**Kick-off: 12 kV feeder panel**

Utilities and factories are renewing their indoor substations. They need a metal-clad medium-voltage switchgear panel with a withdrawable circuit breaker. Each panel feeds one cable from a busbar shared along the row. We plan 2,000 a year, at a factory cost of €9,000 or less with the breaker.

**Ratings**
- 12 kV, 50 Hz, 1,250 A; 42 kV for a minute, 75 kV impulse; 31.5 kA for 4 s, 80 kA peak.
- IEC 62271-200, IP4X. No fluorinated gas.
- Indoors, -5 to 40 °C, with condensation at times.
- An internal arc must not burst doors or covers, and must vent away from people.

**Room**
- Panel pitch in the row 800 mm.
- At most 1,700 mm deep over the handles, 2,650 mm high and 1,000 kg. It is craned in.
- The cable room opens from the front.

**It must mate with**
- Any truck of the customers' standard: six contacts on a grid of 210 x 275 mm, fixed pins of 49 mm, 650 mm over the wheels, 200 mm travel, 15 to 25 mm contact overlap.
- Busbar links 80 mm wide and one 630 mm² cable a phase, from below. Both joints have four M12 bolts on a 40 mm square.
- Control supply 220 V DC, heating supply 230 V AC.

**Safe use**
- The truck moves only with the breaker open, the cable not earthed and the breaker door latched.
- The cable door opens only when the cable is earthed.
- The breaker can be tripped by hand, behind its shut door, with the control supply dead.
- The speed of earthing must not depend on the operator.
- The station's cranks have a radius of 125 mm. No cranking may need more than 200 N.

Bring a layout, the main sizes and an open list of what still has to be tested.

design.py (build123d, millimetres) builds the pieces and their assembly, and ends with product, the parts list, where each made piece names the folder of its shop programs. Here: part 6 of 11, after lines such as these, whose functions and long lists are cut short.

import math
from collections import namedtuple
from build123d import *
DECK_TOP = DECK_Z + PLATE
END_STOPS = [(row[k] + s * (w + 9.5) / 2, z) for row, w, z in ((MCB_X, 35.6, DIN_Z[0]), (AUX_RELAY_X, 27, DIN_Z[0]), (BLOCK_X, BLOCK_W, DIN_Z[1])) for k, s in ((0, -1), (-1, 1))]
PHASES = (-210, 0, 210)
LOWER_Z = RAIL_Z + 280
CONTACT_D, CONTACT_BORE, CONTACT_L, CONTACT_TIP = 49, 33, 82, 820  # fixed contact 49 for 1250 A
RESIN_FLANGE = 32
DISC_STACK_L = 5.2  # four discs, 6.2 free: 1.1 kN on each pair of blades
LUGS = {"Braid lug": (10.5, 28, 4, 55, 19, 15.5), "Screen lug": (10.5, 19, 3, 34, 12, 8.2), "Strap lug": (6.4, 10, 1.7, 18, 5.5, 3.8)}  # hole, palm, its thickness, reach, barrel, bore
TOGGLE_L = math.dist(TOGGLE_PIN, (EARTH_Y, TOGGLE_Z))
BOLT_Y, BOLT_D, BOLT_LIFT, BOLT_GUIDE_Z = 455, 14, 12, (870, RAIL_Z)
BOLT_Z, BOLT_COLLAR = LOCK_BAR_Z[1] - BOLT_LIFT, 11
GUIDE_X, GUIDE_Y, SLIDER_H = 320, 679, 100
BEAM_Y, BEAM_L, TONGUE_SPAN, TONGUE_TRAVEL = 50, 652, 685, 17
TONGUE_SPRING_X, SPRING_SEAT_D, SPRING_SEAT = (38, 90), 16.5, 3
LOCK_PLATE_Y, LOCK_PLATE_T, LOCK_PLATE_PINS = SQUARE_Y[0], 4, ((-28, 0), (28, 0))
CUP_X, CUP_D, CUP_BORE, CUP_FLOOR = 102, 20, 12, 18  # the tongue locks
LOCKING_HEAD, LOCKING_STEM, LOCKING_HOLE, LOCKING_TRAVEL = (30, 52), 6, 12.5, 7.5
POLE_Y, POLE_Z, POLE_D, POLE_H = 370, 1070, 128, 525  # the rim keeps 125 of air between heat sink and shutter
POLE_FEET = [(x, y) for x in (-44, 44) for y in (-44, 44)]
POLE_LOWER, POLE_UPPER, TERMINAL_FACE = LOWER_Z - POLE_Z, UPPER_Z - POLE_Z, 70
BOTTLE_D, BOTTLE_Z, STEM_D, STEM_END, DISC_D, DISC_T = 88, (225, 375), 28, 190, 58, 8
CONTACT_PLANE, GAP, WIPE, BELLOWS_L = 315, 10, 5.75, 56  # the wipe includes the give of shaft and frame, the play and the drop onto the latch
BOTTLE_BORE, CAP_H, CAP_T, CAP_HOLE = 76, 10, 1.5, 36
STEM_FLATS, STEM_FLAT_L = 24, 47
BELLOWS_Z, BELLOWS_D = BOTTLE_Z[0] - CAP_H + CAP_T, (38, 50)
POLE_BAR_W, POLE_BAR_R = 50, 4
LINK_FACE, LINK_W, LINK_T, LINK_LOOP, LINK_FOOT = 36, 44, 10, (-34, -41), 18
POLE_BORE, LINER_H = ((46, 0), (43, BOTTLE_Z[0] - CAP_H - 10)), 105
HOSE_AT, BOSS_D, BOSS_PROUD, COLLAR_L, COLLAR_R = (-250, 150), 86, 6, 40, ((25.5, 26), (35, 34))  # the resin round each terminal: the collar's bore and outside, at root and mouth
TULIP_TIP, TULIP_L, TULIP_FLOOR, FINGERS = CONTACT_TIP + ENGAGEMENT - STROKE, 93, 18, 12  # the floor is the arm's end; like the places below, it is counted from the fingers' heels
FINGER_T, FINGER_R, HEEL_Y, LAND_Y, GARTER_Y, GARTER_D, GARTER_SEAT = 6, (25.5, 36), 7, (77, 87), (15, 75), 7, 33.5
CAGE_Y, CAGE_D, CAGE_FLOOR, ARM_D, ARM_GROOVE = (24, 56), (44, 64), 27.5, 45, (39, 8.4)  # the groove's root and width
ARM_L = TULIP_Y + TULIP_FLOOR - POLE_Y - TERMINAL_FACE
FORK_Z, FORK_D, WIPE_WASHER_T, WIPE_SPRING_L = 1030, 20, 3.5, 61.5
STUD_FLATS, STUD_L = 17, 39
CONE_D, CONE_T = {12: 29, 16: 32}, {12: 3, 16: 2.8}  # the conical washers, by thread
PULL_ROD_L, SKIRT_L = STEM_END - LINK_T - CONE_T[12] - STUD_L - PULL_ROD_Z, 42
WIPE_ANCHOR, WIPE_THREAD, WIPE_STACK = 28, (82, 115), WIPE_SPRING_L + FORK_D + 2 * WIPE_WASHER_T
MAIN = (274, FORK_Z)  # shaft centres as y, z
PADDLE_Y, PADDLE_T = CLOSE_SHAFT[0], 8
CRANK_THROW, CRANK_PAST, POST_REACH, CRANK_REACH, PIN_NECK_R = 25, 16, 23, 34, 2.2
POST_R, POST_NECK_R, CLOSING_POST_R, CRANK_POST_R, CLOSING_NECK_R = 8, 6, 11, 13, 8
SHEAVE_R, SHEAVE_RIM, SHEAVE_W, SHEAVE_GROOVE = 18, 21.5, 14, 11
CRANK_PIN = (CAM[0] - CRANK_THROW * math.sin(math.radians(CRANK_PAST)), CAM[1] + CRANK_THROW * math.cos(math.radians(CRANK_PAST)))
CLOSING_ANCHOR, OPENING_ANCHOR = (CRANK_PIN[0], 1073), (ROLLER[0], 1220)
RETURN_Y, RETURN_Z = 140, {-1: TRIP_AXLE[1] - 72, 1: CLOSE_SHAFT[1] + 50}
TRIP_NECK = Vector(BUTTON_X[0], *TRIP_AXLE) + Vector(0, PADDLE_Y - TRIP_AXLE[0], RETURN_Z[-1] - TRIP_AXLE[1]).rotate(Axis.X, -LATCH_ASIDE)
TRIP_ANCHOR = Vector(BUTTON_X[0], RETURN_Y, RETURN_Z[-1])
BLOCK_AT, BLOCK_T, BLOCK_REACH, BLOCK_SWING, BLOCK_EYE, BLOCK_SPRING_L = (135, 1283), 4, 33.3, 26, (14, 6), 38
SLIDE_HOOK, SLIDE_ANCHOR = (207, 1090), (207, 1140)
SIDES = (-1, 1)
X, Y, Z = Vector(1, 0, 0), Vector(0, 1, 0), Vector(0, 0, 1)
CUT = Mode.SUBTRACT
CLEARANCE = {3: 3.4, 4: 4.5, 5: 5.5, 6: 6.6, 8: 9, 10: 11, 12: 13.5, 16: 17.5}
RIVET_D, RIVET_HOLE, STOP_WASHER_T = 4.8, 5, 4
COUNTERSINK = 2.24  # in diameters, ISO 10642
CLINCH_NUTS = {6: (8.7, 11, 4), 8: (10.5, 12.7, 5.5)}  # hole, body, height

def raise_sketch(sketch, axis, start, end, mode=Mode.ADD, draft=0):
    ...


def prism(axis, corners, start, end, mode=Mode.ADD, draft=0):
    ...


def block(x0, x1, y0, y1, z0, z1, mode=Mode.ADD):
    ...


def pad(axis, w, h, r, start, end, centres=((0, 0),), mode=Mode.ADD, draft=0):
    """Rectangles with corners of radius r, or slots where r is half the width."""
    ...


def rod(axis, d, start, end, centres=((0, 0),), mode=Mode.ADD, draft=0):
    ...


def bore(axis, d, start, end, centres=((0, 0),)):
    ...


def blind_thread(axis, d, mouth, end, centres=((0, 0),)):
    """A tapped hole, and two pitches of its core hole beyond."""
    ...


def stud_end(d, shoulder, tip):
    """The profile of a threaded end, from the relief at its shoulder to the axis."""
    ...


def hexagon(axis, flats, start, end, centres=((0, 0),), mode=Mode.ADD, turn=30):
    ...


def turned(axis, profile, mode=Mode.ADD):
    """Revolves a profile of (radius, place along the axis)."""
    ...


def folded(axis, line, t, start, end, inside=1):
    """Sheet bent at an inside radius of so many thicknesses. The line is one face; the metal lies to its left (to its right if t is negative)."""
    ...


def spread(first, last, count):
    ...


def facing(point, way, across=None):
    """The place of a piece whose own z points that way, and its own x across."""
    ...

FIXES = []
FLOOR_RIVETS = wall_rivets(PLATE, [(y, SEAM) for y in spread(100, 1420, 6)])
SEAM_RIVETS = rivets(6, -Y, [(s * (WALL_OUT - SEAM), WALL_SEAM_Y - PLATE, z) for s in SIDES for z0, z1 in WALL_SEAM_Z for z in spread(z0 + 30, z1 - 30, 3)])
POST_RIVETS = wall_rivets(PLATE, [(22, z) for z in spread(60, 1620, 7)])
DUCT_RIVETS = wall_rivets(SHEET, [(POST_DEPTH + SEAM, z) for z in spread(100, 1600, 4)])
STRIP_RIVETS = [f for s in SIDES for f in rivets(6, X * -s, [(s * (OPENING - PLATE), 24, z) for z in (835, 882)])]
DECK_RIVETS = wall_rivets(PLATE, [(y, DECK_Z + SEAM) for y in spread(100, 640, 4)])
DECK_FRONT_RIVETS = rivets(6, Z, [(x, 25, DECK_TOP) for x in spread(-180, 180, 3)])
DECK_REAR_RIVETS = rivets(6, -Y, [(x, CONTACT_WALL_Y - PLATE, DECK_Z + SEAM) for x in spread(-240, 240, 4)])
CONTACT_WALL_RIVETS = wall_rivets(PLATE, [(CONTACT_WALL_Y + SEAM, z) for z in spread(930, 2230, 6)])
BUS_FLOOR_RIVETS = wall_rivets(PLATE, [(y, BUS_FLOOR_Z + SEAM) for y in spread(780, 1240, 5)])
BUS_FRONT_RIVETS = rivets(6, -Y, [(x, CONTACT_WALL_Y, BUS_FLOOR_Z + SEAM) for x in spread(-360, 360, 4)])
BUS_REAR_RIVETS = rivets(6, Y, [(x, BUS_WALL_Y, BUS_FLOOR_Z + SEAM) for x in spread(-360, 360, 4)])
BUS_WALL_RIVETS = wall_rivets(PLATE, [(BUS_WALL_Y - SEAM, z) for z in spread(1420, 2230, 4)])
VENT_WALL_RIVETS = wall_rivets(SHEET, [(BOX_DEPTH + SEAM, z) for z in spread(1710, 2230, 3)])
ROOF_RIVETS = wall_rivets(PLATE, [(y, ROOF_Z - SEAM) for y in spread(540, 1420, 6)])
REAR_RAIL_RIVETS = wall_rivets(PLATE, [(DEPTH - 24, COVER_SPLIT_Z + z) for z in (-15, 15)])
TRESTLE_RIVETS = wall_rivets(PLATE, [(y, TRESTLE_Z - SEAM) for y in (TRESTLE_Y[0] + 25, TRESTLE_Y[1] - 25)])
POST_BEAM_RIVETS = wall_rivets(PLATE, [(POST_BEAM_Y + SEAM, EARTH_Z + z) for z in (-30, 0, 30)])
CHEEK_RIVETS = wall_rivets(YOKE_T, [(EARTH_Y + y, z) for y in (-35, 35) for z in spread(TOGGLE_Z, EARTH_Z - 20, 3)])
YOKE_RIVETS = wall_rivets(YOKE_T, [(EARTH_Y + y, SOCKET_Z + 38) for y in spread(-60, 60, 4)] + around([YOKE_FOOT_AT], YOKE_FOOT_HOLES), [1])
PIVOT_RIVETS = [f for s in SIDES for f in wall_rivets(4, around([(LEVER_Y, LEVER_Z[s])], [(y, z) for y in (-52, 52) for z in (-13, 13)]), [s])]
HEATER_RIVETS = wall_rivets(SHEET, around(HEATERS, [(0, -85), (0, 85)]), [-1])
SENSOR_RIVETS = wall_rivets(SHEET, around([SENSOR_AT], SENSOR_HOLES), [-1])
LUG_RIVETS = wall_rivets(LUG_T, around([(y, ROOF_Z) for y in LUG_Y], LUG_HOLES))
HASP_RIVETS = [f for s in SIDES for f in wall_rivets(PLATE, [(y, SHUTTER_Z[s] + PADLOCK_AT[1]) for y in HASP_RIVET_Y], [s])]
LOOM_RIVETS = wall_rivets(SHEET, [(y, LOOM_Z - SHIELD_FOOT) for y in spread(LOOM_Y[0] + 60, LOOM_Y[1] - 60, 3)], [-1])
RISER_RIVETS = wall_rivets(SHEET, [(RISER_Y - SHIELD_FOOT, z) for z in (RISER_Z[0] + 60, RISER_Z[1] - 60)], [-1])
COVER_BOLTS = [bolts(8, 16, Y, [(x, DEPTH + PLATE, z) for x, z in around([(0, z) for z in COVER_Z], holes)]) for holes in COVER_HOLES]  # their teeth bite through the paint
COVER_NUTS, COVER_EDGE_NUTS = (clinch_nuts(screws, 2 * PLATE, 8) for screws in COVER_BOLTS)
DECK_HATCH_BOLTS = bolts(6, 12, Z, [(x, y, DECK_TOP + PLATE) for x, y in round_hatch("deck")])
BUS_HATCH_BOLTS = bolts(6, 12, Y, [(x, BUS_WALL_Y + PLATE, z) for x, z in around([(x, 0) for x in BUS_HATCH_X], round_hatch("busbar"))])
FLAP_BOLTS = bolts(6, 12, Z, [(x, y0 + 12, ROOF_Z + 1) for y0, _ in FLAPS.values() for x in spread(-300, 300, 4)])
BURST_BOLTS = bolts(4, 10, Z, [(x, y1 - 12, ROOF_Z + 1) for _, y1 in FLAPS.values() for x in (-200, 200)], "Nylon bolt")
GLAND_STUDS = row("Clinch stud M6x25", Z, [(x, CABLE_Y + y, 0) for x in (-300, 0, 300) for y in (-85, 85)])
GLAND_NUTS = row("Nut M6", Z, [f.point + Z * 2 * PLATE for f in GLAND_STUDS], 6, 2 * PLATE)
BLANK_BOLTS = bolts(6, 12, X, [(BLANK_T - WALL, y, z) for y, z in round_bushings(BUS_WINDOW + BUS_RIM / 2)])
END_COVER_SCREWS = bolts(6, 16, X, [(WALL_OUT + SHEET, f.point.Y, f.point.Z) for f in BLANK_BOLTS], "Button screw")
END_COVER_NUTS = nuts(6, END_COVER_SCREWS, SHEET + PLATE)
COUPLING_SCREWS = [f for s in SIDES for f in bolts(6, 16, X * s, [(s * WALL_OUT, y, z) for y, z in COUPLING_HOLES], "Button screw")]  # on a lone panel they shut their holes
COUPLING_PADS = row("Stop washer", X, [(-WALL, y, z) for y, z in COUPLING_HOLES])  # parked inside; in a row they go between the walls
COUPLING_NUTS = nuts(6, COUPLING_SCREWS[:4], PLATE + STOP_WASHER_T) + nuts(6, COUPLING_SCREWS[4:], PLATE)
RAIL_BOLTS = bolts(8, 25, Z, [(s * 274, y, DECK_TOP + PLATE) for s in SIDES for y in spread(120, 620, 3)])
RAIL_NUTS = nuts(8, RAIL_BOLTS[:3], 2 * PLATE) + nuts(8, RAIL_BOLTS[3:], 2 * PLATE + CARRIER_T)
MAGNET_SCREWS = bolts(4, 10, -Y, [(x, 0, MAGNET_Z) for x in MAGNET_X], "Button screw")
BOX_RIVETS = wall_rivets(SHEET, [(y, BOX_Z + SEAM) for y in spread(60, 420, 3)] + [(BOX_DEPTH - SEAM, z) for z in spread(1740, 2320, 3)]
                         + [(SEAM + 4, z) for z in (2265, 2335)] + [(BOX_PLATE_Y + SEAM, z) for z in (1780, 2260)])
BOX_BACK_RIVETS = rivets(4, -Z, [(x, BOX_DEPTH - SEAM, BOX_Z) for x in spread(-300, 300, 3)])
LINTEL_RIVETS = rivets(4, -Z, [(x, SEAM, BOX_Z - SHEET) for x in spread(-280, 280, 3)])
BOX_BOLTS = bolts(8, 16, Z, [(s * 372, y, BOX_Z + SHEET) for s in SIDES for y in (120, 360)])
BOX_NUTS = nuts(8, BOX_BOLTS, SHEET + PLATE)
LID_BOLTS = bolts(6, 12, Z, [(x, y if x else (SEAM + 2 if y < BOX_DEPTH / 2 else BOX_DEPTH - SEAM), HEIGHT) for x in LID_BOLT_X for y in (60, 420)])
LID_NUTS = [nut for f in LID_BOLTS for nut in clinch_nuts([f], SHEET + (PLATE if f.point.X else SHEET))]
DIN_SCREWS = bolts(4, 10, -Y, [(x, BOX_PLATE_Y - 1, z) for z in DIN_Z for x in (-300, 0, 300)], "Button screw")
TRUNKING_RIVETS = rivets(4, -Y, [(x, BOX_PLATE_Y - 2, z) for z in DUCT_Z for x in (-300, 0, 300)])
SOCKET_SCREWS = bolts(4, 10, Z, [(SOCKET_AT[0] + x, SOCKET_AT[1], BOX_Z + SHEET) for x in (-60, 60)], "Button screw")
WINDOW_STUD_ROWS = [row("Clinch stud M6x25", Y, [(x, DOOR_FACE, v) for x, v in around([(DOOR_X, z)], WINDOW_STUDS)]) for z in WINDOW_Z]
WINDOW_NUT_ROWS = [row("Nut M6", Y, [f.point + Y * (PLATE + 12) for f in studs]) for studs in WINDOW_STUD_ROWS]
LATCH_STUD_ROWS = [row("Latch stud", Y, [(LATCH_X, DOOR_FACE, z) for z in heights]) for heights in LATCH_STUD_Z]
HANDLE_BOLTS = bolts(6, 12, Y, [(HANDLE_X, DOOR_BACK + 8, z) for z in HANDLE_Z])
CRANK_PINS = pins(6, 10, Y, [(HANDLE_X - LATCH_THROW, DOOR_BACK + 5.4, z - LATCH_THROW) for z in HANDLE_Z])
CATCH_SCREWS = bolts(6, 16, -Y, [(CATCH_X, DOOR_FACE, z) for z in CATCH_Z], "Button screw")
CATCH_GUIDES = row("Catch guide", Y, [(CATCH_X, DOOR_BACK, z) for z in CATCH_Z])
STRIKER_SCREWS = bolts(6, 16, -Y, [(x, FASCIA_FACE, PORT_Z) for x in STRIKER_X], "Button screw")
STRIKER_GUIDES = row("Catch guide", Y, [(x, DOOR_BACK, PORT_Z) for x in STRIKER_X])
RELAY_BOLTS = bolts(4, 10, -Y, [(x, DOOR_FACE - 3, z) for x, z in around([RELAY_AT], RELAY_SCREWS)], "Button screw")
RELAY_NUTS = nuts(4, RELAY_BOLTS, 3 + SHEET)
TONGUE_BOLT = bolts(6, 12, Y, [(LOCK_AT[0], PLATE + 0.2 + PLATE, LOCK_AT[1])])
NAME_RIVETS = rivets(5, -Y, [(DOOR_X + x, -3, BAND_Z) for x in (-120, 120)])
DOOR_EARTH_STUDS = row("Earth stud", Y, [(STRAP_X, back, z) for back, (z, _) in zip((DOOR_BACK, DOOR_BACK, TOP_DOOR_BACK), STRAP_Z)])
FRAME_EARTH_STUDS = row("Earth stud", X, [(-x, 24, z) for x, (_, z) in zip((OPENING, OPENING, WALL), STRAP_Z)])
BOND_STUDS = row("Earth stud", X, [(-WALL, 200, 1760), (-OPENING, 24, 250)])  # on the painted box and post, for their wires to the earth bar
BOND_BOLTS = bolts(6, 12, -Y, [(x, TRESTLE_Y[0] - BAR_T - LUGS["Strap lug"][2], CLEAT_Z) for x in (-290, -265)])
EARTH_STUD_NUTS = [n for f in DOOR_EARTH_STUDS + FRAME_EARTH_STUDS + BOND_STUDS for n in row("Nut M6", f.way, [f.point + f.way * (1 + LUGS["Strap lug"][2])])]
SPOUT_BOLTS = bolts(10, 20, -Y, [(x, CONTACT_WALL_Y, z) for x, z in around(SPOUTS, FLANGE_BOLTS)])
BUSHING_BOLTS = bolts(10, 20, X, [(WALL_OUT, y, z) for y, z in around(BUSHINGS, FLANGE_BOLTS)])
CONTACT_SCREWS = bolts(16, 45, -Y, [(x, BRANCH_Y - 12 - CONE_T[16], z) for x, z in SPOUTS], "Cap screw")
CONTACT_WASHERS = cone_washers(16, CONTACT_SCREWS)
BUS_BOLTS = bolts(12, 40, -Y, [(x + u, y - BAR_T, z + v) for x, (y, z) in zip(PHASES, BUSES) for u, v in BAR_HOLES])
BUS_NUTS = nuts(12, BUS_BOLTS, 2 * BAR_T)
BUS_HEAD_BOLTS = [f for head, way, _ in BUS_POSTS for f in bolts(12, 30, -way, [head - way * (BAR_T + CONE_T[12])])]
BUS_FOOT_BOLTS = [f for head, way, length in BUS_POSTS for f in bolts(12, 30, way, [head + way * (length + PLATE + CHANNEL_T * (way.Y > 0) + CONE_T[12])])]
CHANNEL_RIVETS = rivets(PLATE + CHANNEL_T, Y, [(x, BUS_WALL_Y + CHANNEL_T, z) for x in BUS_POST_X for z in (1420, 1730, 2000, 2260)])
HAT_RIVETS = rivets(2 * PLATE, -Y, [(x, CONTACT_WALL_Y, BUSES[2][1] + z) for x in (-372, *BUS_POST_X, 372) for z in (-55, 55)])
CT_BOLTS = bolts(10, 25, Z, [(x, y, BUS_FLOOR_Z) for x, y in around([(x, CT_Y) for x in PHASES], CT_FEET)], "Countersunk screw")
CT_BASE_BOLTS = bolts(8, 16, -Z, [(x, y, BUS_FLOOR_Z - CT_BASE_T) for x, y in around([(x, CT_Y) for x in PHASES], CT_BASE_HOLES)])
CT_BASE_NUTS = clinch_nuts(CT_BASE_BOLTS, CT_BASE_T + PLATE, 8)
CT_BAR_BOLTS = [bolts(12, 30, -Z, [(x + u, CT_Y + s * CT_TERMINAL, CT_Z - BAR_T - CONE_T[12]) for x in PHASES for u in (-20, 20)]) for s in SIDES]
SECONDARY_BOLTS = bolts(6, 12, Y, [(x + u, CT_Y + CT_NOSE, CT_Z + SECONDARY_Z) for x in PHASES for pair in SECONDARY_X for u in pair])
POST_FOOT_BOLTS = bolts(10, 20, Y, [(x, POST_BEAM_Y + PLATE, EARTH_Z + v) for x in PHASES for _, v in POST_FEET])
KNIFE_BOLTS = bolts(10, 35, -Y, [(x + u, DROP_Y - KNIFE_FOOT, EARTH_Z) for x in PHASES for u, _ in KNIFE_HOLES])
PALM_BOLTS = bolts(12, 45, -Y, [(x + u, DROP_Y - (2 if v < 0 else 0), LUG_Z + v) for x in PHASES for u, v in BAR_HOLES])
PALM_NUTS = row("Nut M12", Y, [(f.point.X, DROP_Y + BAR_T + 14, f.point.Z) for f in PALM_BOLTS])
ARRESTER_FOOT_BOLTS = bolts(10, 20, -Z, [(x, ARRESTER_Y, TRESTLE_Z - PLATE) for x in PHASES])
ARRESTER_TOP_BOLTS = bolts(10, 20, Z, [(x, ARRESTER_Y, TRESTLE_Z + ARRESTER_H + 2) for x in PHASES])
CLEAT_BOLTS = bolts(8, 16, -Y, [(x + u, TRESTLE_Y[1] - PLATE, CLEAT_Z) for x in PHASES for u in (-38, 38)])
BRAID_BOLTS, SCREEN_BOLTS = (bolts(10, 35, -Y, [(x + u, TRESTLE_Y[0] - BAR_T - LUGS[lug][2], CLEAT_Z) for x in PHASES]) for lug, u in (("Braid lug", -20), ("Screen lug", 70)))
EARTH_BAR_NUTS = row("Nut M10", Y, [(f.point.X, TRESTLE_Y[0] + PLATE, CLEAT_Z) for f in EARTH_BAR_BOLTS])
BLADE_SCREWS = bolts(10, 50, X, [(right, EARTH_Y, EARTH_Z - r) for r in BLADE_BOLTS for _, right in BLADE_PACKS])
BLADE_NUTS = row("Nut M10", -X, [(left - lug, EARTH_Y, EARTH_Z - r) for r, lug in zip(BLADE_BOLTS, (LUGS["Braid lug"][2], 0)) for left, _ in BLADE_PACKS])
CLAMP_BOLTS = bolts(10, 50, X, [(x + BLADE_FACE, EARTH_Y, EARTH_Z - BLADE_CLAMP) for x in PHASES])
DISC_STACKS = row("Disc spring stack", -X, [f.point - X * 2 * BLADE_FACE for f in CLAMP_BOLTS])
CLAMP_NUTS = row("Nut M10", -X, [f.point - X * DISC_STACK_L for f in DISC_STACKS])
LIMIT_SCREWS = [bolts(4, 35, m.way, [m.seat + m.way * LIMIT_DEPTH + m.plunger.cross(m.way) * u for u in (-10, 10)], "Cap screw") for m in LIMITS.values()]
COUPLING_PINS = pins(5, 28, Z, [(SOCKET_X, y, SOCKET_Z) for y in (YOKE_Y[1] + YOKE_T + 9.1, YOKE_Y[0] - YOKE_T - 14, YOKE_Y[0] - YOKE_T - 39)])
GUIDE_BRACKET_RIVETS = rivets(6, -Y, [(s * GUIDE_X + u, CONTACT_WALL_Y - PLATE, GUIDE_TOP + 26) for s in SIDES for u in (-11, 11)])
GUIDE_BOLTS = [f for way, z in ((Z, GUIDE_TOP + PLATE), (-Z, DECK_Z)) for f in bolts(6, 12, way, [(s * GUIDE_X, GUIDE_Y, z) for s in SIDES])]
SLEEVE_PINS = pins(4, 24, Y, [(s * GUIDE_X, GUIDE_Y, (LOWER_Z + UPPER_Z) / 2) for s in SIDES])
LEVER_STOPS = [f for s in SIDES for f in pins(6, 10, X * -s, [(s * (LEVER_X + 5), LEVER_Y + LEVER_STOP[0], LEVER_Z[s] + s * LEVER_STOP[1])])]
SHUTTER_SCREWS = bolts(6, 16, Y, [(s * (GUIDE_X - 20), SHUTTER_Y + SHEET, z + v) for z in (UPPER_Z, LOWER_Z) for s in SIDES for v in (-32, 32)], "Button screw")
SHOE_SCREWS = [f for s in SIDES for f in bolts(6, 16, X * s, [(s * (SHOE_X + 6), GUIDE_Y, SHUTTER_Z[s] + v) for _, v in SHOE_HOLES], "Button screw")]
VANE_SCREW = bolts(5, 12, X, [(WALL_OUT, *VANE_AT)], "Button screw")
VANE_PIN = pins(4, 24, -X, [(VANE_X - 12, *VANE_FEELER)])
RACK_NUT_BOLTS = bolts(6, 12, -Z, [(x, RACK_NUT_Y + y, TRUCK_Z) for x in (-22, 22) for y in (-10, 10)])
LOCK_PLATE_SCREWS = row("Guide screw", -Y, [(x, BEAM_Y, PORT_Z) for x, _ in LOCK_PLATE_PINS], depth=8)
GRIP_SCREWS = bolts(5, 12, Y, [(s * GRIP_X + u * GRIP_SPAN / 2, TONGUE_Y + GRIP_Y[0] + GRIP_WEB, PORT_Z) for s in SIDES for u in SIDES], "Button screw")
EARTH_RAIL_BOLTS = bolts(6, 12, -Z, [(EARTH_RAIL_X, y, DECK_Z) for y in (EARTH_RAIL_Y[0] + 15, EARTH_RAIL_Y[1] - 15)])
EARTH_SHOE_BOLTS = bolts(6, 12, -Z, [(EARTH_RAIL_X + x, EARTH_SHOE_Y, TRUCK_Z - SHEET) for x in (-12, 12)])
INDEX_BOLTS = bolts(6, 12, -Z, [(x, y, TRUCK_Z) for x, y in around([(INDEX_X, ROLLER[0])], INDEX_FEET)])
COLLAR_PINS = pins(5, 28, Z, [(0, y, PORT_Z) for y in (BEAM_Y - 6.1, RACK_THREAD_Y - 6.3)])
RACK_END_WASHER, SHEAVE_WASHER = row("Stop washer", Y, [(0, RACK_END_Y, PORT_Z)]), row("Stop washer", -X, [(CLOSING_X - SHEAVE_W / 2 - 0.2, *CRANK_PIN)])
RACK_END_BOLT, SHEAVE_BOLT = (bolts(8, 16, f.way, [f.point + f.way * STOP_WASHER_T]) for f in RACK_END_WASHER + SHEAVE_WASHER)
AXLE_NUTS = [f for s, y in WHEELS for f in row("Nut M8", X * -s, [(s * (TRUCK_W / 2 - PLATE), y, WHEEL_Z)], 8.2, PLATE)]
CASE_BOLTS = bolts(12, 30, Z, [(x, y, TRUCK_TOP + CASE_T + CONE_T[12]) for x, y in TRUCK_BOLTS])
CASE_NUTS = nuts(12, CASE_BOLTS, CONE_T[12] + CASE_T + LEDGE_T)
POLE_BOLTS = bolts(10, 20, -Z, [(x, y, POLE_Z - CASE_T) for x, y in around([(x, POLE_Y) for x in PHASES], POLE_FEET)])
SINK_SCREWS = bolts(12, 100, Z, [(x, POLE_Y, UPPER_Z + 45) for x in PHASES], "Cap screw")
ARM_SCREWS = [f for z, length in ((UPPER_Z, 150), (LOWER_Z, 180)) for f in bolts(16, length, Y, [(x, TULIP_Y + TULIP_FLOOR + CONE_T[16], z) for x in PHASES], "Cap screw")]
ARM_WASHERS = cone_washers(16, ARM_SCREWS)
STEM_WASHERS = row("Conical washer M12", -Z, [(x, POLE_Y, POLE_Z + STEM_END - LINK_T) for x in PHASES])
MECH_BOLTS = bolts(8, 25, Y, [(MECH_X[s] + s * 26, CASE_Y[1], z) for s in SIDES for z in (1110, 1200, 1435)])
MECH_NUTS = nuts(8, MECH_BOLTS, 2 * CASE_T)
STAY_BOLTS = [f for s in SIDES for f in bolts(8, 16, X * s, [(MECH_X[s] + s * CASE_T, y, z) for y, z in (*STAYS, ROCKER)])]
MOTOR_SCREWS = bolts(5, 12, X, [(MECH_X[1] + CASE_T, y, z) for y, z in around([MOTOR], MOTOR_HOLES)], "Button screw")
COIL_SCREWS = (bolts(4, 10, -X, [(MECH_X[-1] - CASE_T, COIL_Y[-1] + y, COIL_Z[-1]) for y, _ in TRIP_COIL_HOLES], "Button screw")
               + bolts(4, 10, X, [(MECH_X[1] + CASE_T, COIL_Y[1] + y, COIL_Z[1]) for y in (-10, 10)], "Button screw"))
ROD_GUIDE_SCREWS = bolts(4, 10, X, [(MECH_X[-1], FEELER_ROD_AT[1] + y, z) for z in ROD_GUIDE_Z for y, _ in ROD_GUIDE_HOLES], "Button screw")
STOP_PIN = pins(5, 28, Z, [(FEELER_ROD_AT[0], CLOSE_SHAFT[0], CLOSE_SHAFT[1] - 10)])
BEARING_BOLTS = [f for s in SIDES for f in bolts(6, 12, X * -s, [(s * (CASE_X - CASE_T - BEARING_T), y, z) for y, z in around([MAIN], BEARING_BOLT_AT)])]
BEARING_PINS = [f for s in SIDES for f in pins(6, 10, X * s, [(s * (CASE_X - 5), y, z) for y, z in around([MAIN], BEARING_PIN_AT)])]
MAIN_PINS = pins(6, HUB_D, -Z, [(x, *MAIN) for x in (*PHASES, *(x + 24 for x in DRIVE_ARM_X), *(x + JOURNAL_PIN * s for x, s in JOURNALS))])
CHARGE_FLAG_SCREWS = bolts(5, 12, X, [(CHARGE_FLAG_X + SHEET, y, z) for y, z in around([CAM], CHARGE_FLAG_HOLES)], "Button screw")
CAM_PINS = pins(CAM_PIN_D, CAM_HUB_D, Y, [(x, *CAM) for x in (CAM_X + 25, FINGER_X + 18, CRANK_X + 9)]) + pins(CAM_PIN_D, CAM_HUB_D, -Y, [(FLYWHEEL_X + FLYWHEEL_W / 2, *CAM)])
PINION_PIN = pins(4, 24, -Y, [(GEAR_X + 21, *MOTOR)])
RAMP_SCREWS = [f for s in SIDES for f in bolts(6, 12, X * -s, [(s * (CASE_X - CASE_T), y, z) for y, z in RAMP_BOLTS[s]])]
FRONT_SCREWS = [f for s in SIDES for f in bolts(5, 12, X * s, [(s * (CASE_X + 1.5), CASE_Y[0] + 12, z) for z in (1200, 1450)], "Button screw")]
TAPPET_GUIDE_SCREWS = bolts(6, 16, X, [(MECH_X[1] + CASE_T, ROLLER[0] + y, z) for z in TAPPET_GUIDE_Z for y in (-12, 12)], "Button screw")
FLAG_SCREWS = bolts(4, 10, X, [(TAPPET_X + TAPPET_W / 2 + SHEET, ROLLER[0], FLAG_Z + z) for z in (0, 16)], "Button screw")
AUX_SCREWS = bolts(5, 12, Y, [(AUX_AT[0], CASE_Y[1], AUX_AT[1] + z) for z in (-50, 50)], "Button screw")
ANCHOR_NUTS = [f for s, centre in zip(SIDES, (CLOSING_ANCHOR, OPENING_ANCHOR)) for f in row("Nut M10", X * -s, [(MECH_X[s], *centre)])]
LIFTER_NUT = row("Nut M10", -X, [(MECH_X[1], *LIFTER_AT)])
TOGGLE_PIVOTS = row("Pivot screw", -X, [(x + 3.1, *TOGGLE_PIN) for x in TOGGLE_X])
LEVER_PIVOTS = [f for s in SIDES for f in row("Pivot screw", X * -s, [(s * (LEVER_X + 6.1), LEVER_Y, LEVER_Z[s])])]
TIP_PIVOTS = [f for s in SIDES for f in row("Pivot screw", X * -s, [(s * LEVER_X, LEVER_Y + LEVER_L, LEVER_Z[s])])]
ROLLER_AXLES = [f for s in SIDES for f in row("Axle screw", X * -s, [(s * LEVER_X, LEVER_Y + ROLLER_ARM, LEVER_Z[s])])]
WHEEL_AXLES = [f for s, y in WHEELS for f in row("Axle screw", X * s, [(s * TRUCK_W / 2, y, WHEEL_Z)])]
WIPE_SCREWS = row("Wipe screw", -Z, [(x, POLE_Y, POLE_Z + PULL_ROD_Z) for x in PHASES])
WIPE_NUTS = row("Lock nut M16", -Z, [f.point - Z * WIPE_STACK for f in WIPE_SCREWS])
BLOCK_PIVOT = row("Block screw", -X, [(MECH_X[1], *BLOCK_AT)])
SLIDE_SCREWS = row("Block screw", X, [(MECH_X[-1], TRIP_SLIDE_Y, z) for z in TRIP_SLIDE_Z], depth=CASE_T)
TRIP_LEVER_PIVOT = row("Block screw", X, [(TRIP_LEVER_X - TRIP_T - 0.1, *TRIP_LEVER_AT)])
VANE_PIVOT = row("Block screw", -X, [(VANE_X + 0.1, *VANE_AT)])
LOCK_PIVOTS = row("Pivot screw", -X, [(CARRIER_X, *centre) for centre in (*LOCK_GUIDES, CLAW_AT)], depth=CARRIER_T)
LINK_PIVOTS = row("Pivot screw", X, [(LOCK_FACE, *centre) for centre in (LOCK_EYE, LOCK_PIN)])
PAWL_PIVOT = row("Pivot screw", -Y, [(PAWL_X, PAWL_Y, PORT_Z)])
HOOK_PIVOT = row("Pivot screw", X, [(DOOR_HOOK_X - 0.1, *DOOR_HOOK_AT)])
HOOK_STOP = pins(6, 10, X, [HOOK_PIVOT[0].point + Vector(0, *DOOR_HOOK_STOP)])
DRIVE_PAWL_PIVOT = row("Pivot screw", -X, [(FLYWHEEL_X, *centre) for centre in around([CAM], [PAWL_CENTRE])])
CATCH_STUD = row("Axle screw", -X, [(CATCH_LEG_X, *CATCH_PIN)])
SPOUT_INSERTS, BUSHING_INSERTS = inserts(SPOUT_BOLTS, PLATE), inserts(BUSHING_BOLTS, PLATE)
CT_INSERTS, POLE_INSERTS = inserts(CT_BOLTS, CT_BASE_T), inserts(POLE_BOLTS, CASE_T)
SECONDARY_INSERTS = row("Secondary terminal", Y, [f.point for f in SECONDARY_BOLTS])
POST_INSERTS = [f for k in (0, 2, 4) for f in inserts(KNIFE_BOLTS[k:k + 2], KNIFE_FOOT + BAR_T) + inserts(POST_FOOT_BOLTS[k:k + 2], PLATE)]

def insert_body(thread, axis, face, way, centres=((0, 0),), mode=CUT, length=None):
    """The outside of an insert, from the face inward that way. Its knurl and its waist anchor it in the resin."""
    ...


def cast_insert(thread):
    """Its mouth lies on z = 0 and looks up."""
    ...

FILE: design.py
def make_hose_gland():
    with BuildPart() as gland:  # gland M25
        turned("z", [(0, -10), (12.5, -10), (12.5, 0), (15, 0), (15, 28, 4), (0, 28)])
        hexagon("z", 33, 0, 6)
        bore("z", 18, -10, 28)
    return gland.part


# ======== Poles. z = 0 is the pole's base.
def terminal_bar(start, z=0, mode=Mode.ADD):
    pad("y", POLE_BAR_W, POLE_BAR_W, POLE_BAR_R, start, TERMINAL_FACE, [(0, z)], mode)


def make_pole_shell():
    """Each terminal lies at the bottom of a resin collar."""
    r, low, high = POLE_D / 2, BOTTLE_Z[0] - CAP_H, BOTTLE_Z[1] + CAP_H
    (floor, mouth), (root, rim), arms = *COLLAR_R, [(0, POLE_LOWER), (0, POLE_UPPER)]
    boss, end = TERMINAL_FACE + BOSS_PROUD, TERMINAL_FACE + COLLAR_L
    sheds = [p for z in (45, 72, 215, 245, 275, 305, 335) for p in ((r - 6, z - 6), (r + 6, z - 3, 2), (r + 6, z + 3, 2), (r - 6, z + 6))]
    with BuildPart() as shell:
        turned("z", [(0, 0), (r - 6, 0), *sheds, (r - 6, POLE_H, 5), (0, POLE_H)])
        pad("z", 122, 122, 16, 0, RESIN_FLANGE)
        rod("y", BOSS_D, 0, boss, arms)
        with BuildPart(mode=Mode.PRIVATE) as collar:
            turned("y", [(0, boss), (root, boss), (rim, end), (0, end)])
        with BuildPart(mode=Mode.PRIVATE) as socket:
            turned("y", [(0, TERMINAL_FACE), (floor, TERMINAL_FACE), (mouth, end), (0, end)])
        with Locations(*((0, 0, z) for _, z in arms)):
            add(collar.part)
            add(socket.part, mode=CUT)
        turned("z", [(0, 0), *POLE_BORE, (38, low), (BOTTLE_D / 2, low, 3 * CAP_T), (BOTTLE_D / 2, high, 3 * CAP_T), (CAP_HOLE / 2, high), (CAP_HOLE / 2, POLE_UPPER), (20, POLE_UPPER),
                     (20, POLE_UPPER + 40), (45, POLE_UPPER + 40), (47, POLE_H), (0, POLE_H)], CUT)
        block(-32, 32, LINK_FACE, 46, POLE_LOWER, low)  # the core has a flat here, to pass the lower terminal
        terminal_bar(-POLE_BAR_W / 2, POLE_UPPER, CUT)
        terminal_bar(LINK_FACE, POLE_LOWER, CUT)
        insert_body(10, "z", 0, 1, POLE_FEET)
    return shell.part


def make_pole_liner():
    """Bonded into the pole's bore once the link is in. Its hanging skirt gives 280 of creepage from the lower terminal to the frame."""
    (mouth, _), (throat, depth) = POLE_BORE
    wall, collar, hem = lambda z: mouth - 0.05 - (mouth - throat) * z / depth, LINER_H - 25, 25
    with BuildPart() as liner:
        turned("z", [(wall(collar) - 3, collar), (wall(collar), collar), (wall(LINER_H), LINER_H, 1), (29, LINER_H, 3), (29, hem, 1), (32, hem, 1), (33, LINER_H - 4, 2),
                     (wall(LINER_H) - 3, LINER_H - 4, 2)])
    return liner.part


def make_upper_terminal():
    """Brazed on the fixed stem before the pole is cast."""
    with BuildPart() as terminal:
        terminal_bar(-POLE_BAR_W / 2)
        blind_thread("y", 16, TERMINAL_FACE, TERMINAL_FACE - 26)
        bore("z", CLEARANCE[12], -POLE_BAR_W / 2, POLE_BAR_W / 2)
    return terminal.part


def make_lower_terminal():
    with BuildPart() as terminal:
        terminal_bar(LINK_FACE)
        bore("y", CLEARANCE[16], LINK_FACE, TERMINAL_FACE)
    return terminal.part


def make_heat_sink():
    fins = [p for z in (18, 25, 32) for p in ((19.9, z), (40, z), (40, z + 3), (19.9, z + 3))]
    with BuildPart() as sink:
        turned("z", [(6.75, 0), (19.9, 0), *fins[:-1], (10, 35), (10, 20), (6.75, 20)])
    return sink.part


def make_ceramic_envelope():
    return washer(BOTTLE_BORE, BOTTLE_D, BOTTLE_Z[1] - BOTTLE_Z[0])


def make_end_cap():
    r = BOTTLE_D / 2
    with BuildPart() as cap:
        turned("z", [(r - CAP_T, 0), (r, 0), (r, CAP_H, 3 * CAP_T), (CAP_HOLE / 2, CAP_H), (CAP_HOLE / 2, CAP_H - CAP_T), (r - CAP_T, CAP_H - CAP_T, 2 * CAP_T)])
    return cap.part


def make_vapour_shield():
    with BuildPart() as shield:
        turned("z", [(34.5, -38), (36, -38), (36, -3), (37.95, -3), (37.95, 3), (36, 3), (36, 38), (34.5, 38)])
    return shield.part


def make_contact_disc():
    """Its slots drive the arc round the rim."""
    with BuildPart() as disc:
        turned("z", [(0, 0), (DISC_D / 2, 0, 2), (DISC_D / 2, DISC_T), (0, DISC_T)])
        with PolarLocations(24, 4), Locations((0, 12)):
            Box(26, 3, 2 * DISC_T, mode=CUT)
    return disc.part


def make_fixed_stem():
    seat, top = (z - CONTACT_PLANE - DISC_T for z in (BOTTLE_Z[1] + CAP_H - CAP_T, POLE_UPPER - POLE_BAR_W / 2))
    spigot = CAP_HOLE / 2 - 0.05
    with BuildPart() as stem:
        turned("z", [(0, 0), (STEM_D / 2, 0), (STEM_D / 2, seat - 3), (23, seat - 3), (23, seat), (spigot, seat), (spigot, top), (0, top)])
        blind_thread("z", 12, top, top - 36)
    return stem.part


def make_moving_stem():
    top = CONTACT_PLANE - GAP - DISC_T - STEM_END
    seat = BELLOWS_Z + BELLOWS_L - STEM_END
    with BuildPart() as stem:
        turned("z", [(0, 0), (STEM_D / 2, 0), (STEM_D / 2, seat), (25, seat), (25, seat + 3), (STEM_D / 2, seat + 3), (STEM_D / 2, top), (0, top)])
        pad("z", STEM_D, STEM_D, 0, 0, STEM_FLAT_L, [(0, s * (STEM_FLATS + STEM_D) / 2) for s in SIDES], CUT)
        blind_thread("z", 12, 0, 22)
    return stem.part


def make_bellows():
    return washer(*BELLOWS_D, BELLOWS_L)


def make_stem_guide():
    """Its two flats keep the stem from twisting the bellows."""
    with BuildPart() as guide:
        turned("z", [(0, -4), (24, -4), (24, 0), (CAP_HOLE / 2 - 0.1, 0), (CAP_HOLE / 2 - 0.1, 20), (0, 20)])
        with BuildSketch(mode=Mode.PRIVATE) as way:
            Circle(STEM_D / 2 + 0.15)
            Rectangle(2 * STEM_D, STEM_FLATS + 0.3, mode=Mode.INTERSECT)
            fillet(way.vertices().filter_by(lambda corner: abs(corner.Y) > 1), 5)
        raise_sketch(way.sketch, "z", -4, 20, CUT)
    return guide.part


def make_flexible_link():
    """A U of loose foils, 80 long between ends that are 45 apart when open and 52 when closed. The stud passes through its widened lower leg;
    the lower arm's screw draws its solid foot against the terminal."""
    (back, low), axis = LINK_LOOP, POLE_LOWER - STEM_END
    with BuildPart() as link:
        folded("x", [(16, 0), (back, 0), (back, low), (LINK_FACE, low)], LINK_T, -LINK_W / 2, LINK_W / 2)
        pad("z", LINK_W + 22, 30, 8, low, low + LINK_T, [(0, 1)])
        block(-LINK_W / 2, LINK_W / 2, LINK_FACE - LINK_FOOT, LINK_FACE, axis - 19, low)
        bore("z", CLEARANCE[12], -LINK_T, 0)
        bore("z", 22, low, low + LINK_T)
        bore("y", 16, LINK_FACE - LINK_FOOT, LINK_FACE, [(0, axis)])
    return link.part


def make_pull_rod():
    """Its skirt hides the earthed wipe spring from the lower terminal."""
    sheds = [p for z in spread(22, 67, 4) for p in ((15, z - 3.5), (26, z - 2.5, 2), (26, z + 2.5, 2), (15, z + 3.5))]
    with BuildPart() as stem:
        turned("z", [(0, 0), (17, 0, 1), (18, -SKIRT_L, 2), (24, -SKIRT_L, 2), (24, 10, 8), *sheds[:-1], (17, sheds[-1][1]), (17, PULL_ROD_L), (0, PULL_ROD_L)])
        insert_body(12, "z", 0, 1, length=WIPE_ANCHOR)
        insert_body(12, "z", PULL_ROD_L, -1)
    return stem.part


def make_pull_rod_insert():
    return cast_insert(12)


def make_pull_rod_stud():
    """A socket tightens it on the link's conical washer before the pull rod goes on; the link holds the stem against the torque."""
    with BuildPart() as stud:
        hexagon("z", STUD_FLATS, 0, -STUD_L, turn=0)
        turned("z", [(0, 0), *stud_end(12, 0, 30)])
        turned("z", [(0, -STUD_L), *stud_end(12, -STUD_L, -STUD_L - 18)])
    return stud.part


def make_wipe_screw():
    """Cast into the pull rod. Its lock nut draws the wipe spring up, and sets gap and wipe on the finished breaker; a bar through its tail holds it meanwhile."""
    start, end = WIPE_THREAD
    with BuildPart() as screw:
        insert_body(12, "z", 0, -1, mode=Mode.ADD, length=WIPE_ANCHOR)
        turned("z", [(0, 0), (7.95, 0), (7.95, start - 4), *stud_end(16, start - 4, end)[:-1], (6.4, end + 10), (0, end + 10)])
        bore("x", 4, -8, 8, [(0, end + 5)])
    return screw.part


def make_contact_arm():
    """The heels of the tulip's fingers rock in its groove."""
    r, root, middle = ARM_D / 2, ARM_GROOVE[0] / 2, ARM_L - TULIP_FLOOR + HEEL_Y
    near, far = (middle + s * ARM_GROOVE[1] / 2 for s in SIDES)
    with BuildPart() as arm:
        turned("y", [(10, 0), (r, 0), (r, near), (root, near), (root, far), (r, far), (r, ARM_L), (10, ARM_L)])
    return arm.part


def make_arm_sleeve():
    """It grips the arm and fills the pole's collar, and its cuff is stretched 1 mm over the collar's outside: the way from the terminal to
    the air is 74 mm of greased, pressed joint. Its bell covers the tulip, so that in service bare metal is 140 from the open shutter."""
    (floor, mouth), (root, rim) = COLLAR_R
    grip, heel, end = ARM_D / 2 - 0.5, ARM_L - TULIP_FLOOR, ARM_L - TULIP_FLOOR + TULIP_L - 4
    cuff = [(rim - 0.5, COLLAR_L), (root - 0.5, BOSS_PROUD), (root + 3, BOSS_PROUD), (root + 3, COLLAR_L + 4)]
    with BuildPart() as boot:
        turned("y", [(grip, 0), (floor, 0), (mouth, COLLAR_L), *cuff, (28, COLLAR_L + 8), (28, heel - 17), (47, heel - 7, 5), (47, end), (43.5, end), (43, heel - 4), (grip, heel - 12)])
    return boot.part


# Tulip 49, drawn as it sits on the contact: twelve loose fingers in a cage. Two garter springs press each with 45 N on the arm and on the fixed
# contact. Cage and fingers swing together about the arm's groove, so they follow an offset of 2 mm with no change in that force.
def make_tulip_finger():
    """Its sketch is in (y, distance from the tulip's axis). Behind its land it is relieved, so that a tilted contact's nose stays free."""
    (low, top), notch = FINGER_R, CAGE_FLOOR + 0.5
    seat, grip = (d / 2 - 0.03 for d in (ARM_GROOVE[0], CONTACT_D))
    start, end, through = CAGE_Y[0] - 0.3, CAGE_Y[1] + 0.3, (-FINGER_T / 2, FINGER_T / 2)
    relief = [(end + 4, low), (end + 7, notch, 3), (LAND_Y[0] - 9, notch, 5)]
    with BuildPart() as finger:
        prism("x", [(0, top, 3), (0, low, 2), (start, low), (start, notch), (end, notch), (end, low), *relief, *((y, grip, 5) for y in LAND_Y), (TULIP_L, 30, 2), (TULIP_L, top, 3)], *through)
        pad("x", 8, 12, 4, *through, [(HEEL_Y, seat + 6)])
        bore("x", GARTER_D + 1, *through, [(y, GARTER_SEAT + (GARTER_D + 1) / 2) for y in GARTER_Y])
    return finger.part


def make_tulip_cage():
    """Its slots space the fingers, and their notches keep it in place."""
    with BuildPart() as cage:
        with BuildSketch(mode=Mode.PRIVATE) as section:
            Circle(CAGE_D[1] / 2)
            Circle(CAGE_D[0] / 2, mode=CUT)
            with PolarLocations(CAGE_FLOOR + 5, FINGERS):
                RectangleRounded(10, FINGER_T + 0.4, 0.5, mode=CUT)
        raise_sketch(section.sketch, "y", *CAGE_Y)
    return cage.part


def make_garter_spring():
    with BuildPart() as ring:
        Torus(GARTER_SEAT + GARTER_D / 2 + 0.1, GARTER_D / 2, rotation=(90, 0, 0))
        Box(0.4, 10, 50, align=(Align.CENTER, Align.CENTER, Align.MIN), rotation=(0, 180 / FINGERS, 0), mode=CUT)  # its ends are hooked together here
    return ring.part


# ======== Springs: wire, outside diameter, active coils, free length, fitted length.
SPRINGS = {
    "Closing spring": (10, 64, 15, 247, CRANK_PIN[1] - CLOSING_ANCHOR[1] + CLOSING_NECK_R + SHEAVE_R + 10),  # 3 kN when charged
    "Opening spring": (5, 30, 24, 171, OPENING_ANCHOR[1] - MAIN[1] + 2 * POST_NECK_R + 5),  # 610 N when open, against the 450 N of air, bellows, damper and switch
    "Trip spring": (1, 9, 20.25, 37, (TRIP_NECK - TRIP_ANCHOR).length + 2 * PIN_NECK_R + 1),
    "Latch spring": (0.8, 8, 26.25, 36, RETURN_Y - PADDLE_Y + 2 * PIN_NECK_R + 0.8),
    "Block spring": (0.8, 8, 20, 31, BLOCK_SPRING_L + 2 * PIN_NECK_R + 0.8),
    "Slide spring": (1, 9, 20, 37, SLIDE_ANCHOR[1] - SLIDE_HOOK[1] + 2 * PIN_NECK_R + 1),
    "Toggle spring": (6, 34, 22, 240, TOGGLE_L - 40),
    "Shutter spring": (1.4, 17, 50, 370, LOWER_Z - SLIDER_H / 2 - DECK_TOP),
    "Tongue spring": (1.4, 16, 10, 64, TONGUE_SPRING_X[1] - TONGUE_SPRING_X[0]),
    "Locking spring": (0.9, 11, 6, 26, LOCKING_HEAD[0] - CUP_FLOOR),
    "Button spring": (0.9, 13, 7, 40, 30),
    "Plate spring": (0.9, 13, 6, 36, BEAM_Y - LOCK_PLATE_Y - LOCK_PLATE_T),
    "Bolt spring": (1.2, 18, 5, 42, BOLT_GUIDE_Z[0] - BOLT_Z - BOLT_COLLAR),
}


def coil_spring(name):
    wire, outer, _, _, fitted = SPRINGS[name]
    with BuildPart() as spring:
        turned("z", [(outer / 2 - wire, 0), (outer / 2, 0), (outer / 2, fitted), (outer / 2 - wire, fitted)])
    return spring.part


def looped_spring(name):
    """A tension spring, from wire centre to wire centre. Its first loop lies in the plane of x and z; the coils turn the second."""
    wire, outer, coils, _, fitted = SPRINGS[name]
    r = (outer - wire) / 2
    with BuildPart() as loop:
        with BuildLine(Plane.XZ) as path:
            Line((r, 2 * r + wire), (r, r))
            CenterArc((0, r), r, 0, -240)
        with BuildSketch(Plane((r, 0, 2 * r + wire))):
            Circle(0.47 * wire)
        sweep(path=path.line)
        split(bisect_by=Plane.XY)
    with BuildPart() as spring:
        turned("z", [(outer / 2 - wire, 2 * r), (outer / 2, 2 * r), (outer / 2, fitted - 2 * r), (outer / 2 - wire, fitted - 2 * r)])
        add([loop.part, Pos(Z=fitted) * Rot(Z=360 * coils) * Rot(X=180) * loop.part])
    return spring.part


def hung(name, pin, neck, way, along=X):
    """The place of a tension spring whose first loop hangs on a pin that lies along this axis."""
    return facing(Vector(pin) - way * (neck + SPRINGS[name][0] / 2), way, way.cross(along))


def make_button_spring():
    return coil_spring("Button spring")


def make_plate_spring():
    return coil_spring("Plate spring")


def make_bolt_spring():
    return coil_spring("Bolt spring")


def make_toggle_spring():
    return coil_spring("Toggle spring")


def make_shutter_spring():
    return coil_spring("Shutter spring")


def make_tongue_spring():
    return coil_spring("Tongue spring")


def make_locking_spring():
    return coil_spring("Locking spring")


def make_trip_spring():
    return looped_spring("Trip spring")


def make_latch_spring():
    return looped_spring("Latch spring")


def make_block_spring():
    return looped_spring("Block spring")


def make_slide_spring():
    return looped_spring("Slide spring")


def make_closing_spring():
    return looped_spring("Closing spring")


def make_opening_spring():
    return looped_spring("Opening spring")


# ======== Standard parts
FLANGE_HEADS = {4: (7, 4.6, 10, 0.8), 6: (10, 6.6, 14.2, 1.1), 8: (13, 8.1, 18, 1.2), 10: (15, 9.2, 22.3, 1.5), 12: (16, 11.5, 26.6, 1.8)}  # flats, height, flange, rim
BUTTON_HEADS = {4: (7.6, 2.5), 5: (9.5, 3), 6: (10.5, 4)}  # head, socket
CAP_HEADS = {4: (7, 3), 12: (18, 10), 16: (24, 14)}


def shank(d, length):
    turned("z", [(0, 0), (d / 2, 0), (d / 2, 0.5 - length), (d / 2 - 0.5, -length), (0, -length)])


def flange_bolt(d, length):
    flats, height, flange, rim = FLANGE_HEADS[d]
    with BuildPart() as bolt:
        shank(d, length)
        rod("z", flange, 0, rim)
        hexagon("z", flats, rim, height)
    return bolt.part


def flange_nut(d):
    flats, _, flange, rim = FLANGE_HEADS[d]
    with BuildPart() as nut:
        rod("z", flange, 0, rim)
        hexagon("z", max(flats, 1.5 * d), rim, d)
        bore("z", d, 0, d)
    return nut.part


def button_screw(d, length):
    head, socket = BUTTON_HEADS[d]
    with BuildPart() as screw:
        shank(d, length)
        turned("z", [(0, 0), (head / 2, 0), (head / 2, 0.55 * d, 0.46 * d), (0, 0.55 * d)])
        hexagon("z", socket, 0.2 * d, 0.55 * d, mode=CUT)
    return screw.part


def washer_bolt(d, length):
    """Its conical spring washer is captive under the head, and is drawn pressed flat."""
    with BuildPart() as bolt:
        shank(d, length)
        rod("z", CONE_D[d], -CONE_T[d], 0)
        hexagon("z", 1.5 * d, 0, 0.625 * d)
    return bolt.part


def washer_nut(d):
    """It turns on its captive conical spring washer, which is drawn pressed flat."""
    top = CONE_T[d] + 0.9 * d
    with BuildPart() as nut:
        rod("z", CONE_D[d], 0, CONE_T[d])
        hexagon("z", 1.5 * d, CONE_T[d], top)
        bore("z", d, 0, top)
    return nut.part


def cap_screw(d, length):
    head, socket = CAP_HEADS[d]
    with BuildPart() as screw:
        shank(d, length)
        rod("z", head, 0, d)
        hexagon("z", socket, 0.45 * d, d, mode=CUT)
    return screw.part


def shoulder_screw(d, length, thread, reach):
    """The shoulder seats on z = 0."""
    head, height = {10: (16, 7), 12: (18, 9), 16: (24, 11)}[d]
    with BuildPart() as screw:
        shank(thread, reach)
        rod("z", d, 0, length)
        rod("z", head, length, length + height)
        hexagon("z", d / 2, length + 3, length + height, mode=CUT)
    return screw.part


def make_block_screw():
    """DIN 923 M5; the shoulder seats on z = 0."""
    shoulder = BLOCK_T + 0.2
    with BuildPart() as screw:
        shank(5, 7)
        turned("z", [(0, 0), (3.5, 0), (3.5, shoulder), (5.5, shoulder), (5.5, shoulder + 2.7, 0.7), (0, shoulder + 2.7)])
        pad("z", 11, 1.2, 0, shoulder + 1.3, shoulder + 2.7, mode=CUT)
    return screw.part


def blind_rivet(grip):
    r = RIVET_D / 2
    with BuildPart() as rivet:
        turned("z", [(0, 1.8), (2.5, 1.8), (4.75, 0.7), (4.75, 0), (r, 0), (r, -grip), (3.4, -grip), (3.4, -grip - 2), (r, -grip - 4), (0, -grip - 4)])
    return rivet.part


def clinch_nut(d):
    hole, body, height = CLINCH_NUTS[d]
    with BuildPart() as nut:
        turned("z", [(d / 2, -0.9), (hole / 2, -0.9), (hole / 2, 0), (body / 2, 0), (body / 2, height), (d / 2, height)])
    return nut.part


def countersunk_screw(d, length):
    with BuildPart() as screw:
        shank(d, length)
        turned("z", [(0, 0), (COUNTERSINK * d / 2, 0), (d / 2, -0.62 * d), (0, -0.62 * d)])
        hexagon("z", 0.6 * d, -0.36 * d, 0, mode=CUT)
    return screw.part


def clinch_stud(d, length):
    with BuildPart() as stud:
        turned("z", [(0, 0), (d / 2, 0), (d / 2, length - 0.5), (d / 2 - 0.5, length), (0, length)])
    return stud.part


def make_earth_stud():
    with BuildPart() as stud:
        add(clinch_stud(6, 12))
        rod("z", 13, 0, 1)
    return stud.part


def ring_lug(name):
    """The palm lies on z = 0, the barrel along x."""
    hole, palm, t, reach, barrel, inside = LUGS[name]
    neck = 0.75 * palm
    with BuildPart() as lug:
        pad("z", neck + palm, palm, palm / 2, 0, t, [(neck / 2, 0)])
        rod("x", barrel, neck, reach, [(0, barrel / 2 + 0.1)])
        bore("x", inside, neck + 2, reach, [(0, barrel / 2 + 0.1)])
        bore("z", hole, 0, t)
    return lug.part


def lock_nut(d, flats, body, height):
    with BuildPart() as nut:
        hexagon("z", flats, 0, body)
        turned("z", [(0, body), (flats / 2 - 0.5, body), (flats / 2 - 1.6, height), (0, height)])
        bore("z", d, 0, height)
    return nut.part


def make_disc_spring_stack():
    discs, t = 4, 1.1
    with BuildPart() as stack:
        for k, z in enumerate(spread(0, DISC_STACK_L, discs + 1)[:-1]):
            (down, up), rise = (10, 5.1)[::1 - 2 * (k % 2)], DISC_STACK_L / discs - t
            sole = [(down, z), (down + (up - down) / 8, z), (up - (up - down) / 8, z + rise), (up, z + rise)]
            turned("z", sole + [(r, v + t) for r, v in sole[::-1]])
    return stack.part


def necked_pin(length):
    """A spring's loop hangs in the neck at z = 0."""
    with BuildPart() as pin:
        turned("z", [(0, 4), (3, 4, 1), (3, 0.8), (PIN_NECK_R, 0.8), (PIN_NECK_R, -0.8), (3, -0.8), (3, 4.5 - length), (2.5, 4 - length), (0, 4 - length)])
    return pin.part


def washer(inside, outside, t):
    with BuildPart() as ring:
        turned("z", [(inside / 2, 0), (outside / 2, 0), (outside / 2, t), (inside / 2, t)])
    return ring.part


def spring_pin(d, length):
    return washer(0.6 * d, d, -length)


def e_clip(groove, outside, t):
    with BuildPart() as clip:
        add(washer(groove, outside, t))
        block(0, outside, -0.42 * groove, 0.42 * groove, 0, t, CUT)
    return clip.part


def flanged_bush(inside, outside, length, flange, t):
    """The flange seats on z = 0."""
    with BuildPart() as bush:
        turned("z", [(inside / 2, t), (flange / 2, t), (flange / 2, 0), (outside / 2, 0), (outside / 2, t - length), (inside / 2, t - length)])
    return bush.part


def make_wipe_spring():
    coils = 8
    with BuildPart() as spring:
        add(washer(16.8, 30.7, WIPE_SPRING_L))
        for z in spread(0, WIPE_SPRING_L, coils + 1)[1:-1]:
            turned("z", [(13.3, z - 1.3), (16, z - 1.3), (16, z + 1.3), (13.3, z + 1.3)], CUT)
    return spring.part

def fitted(piece, part):
    return [facing(f.point, f.way) * part for f in FIXES if f.piece == piece]


def at(part, places):
    """Copies of one piece, at points or locations."""
    return [(p if isinstance(p, Location) else Pos(*p)) * part for p in places]


def in_poles(z):
    return [(x, POLE_Y, POLE_Z + z) for x in PHASES]


# ======== Words of the product
GALVANISED, PLATED = ("galvanised steel DX51D", "zinc steel"), ("mild steel S235", "zinc steel")
PAINTED, CASE = ("steel DC01", "#d9dde2 paint"), ("mild steel S235", "#9a9ea6 paint")
TURNED, SHAFT = ("free-cutting steel 11SMnPb30", "zinc steel"), ("steel C45", "zinc steel")
HARDENED, ALLOY = ("alloy steel 42CrMo4", "blackened steel"), ("alloy steel 12.9", "blackened steel")
STAINLESS, BRIGHT, SPRING = ("stainless steel 304", "stainless steel"), ("stainless steel 303", "stainless steel"), ("spring steel", "blackened steel")
ALUMINIUM, BRASS, BRONZE = ("aluminium 5052-H32", "aluminium"), ("brass C360", "brass"), ("bronze CuSn12", "bronze")
COPPER, SILVERED, STEEL = ("copper ETP", "copper"), ("copper ETP", "silver"), ("steel", "zinc steel")
EPOXY, SILICONE = ("cast epoxy", "#8c3420 plastic"), ("silicone HTV", "#b5402a plastic")
GREEN_SIGN, RED_SIGN, YELLOW_SIGN = ("acrylic", "#11874f plastic"), ("acrylic", "#b63a1c plastic"), ("acrylic", "#d2aa3c plastic")
RELAY = "feeder protection relay 171 x 177, 220 V DC 10 W"
CAM_SWITCH = "rotary cam switch 16 A, open-0-close, 2-pole, plate 48 x 48"
SELECTOR = "local-remote selector switch 22 mm, two contacts 10 A"
GEARMOTOR = "planetary gear motor 56 mm, 220 V DC 70 W, 20 rpm, 15 N m"
SOLENOID = "push solenoid 220 V DC, 300 W for 1 s, coned pole, frame 39 x 28 x 24, stroke 7"
TRIP_SOLENOID = "push solenoid 220 V DC, 370 W for 1 s, frame 58 x 36 x 36, plunger 16, stroke 9"
MAGNET = "locking solenoid 220 V DC 8 W, spring return, 64 x 36 x 34, stroke 10"
LIMIT_SWITCH = "limit switch 31 wide, plunger, 1 NC 1 NO, 240 V 3 A"
AUXILIARY = "auxiliary switch with sprung plunger, 8 NO + 8 NC, 220 V 10 A"
CAM_FOLLOWER = "needle track roller NATV12, 12 x 32 x 15, 15 kN static"
TRACK_ROLLER = "needle track roller NATV8, 8 x 24 x 15, 11 kN static"
BUFFER = "hydraulic damper M25 x 1.5, stroke 16, 80 J, spring return"
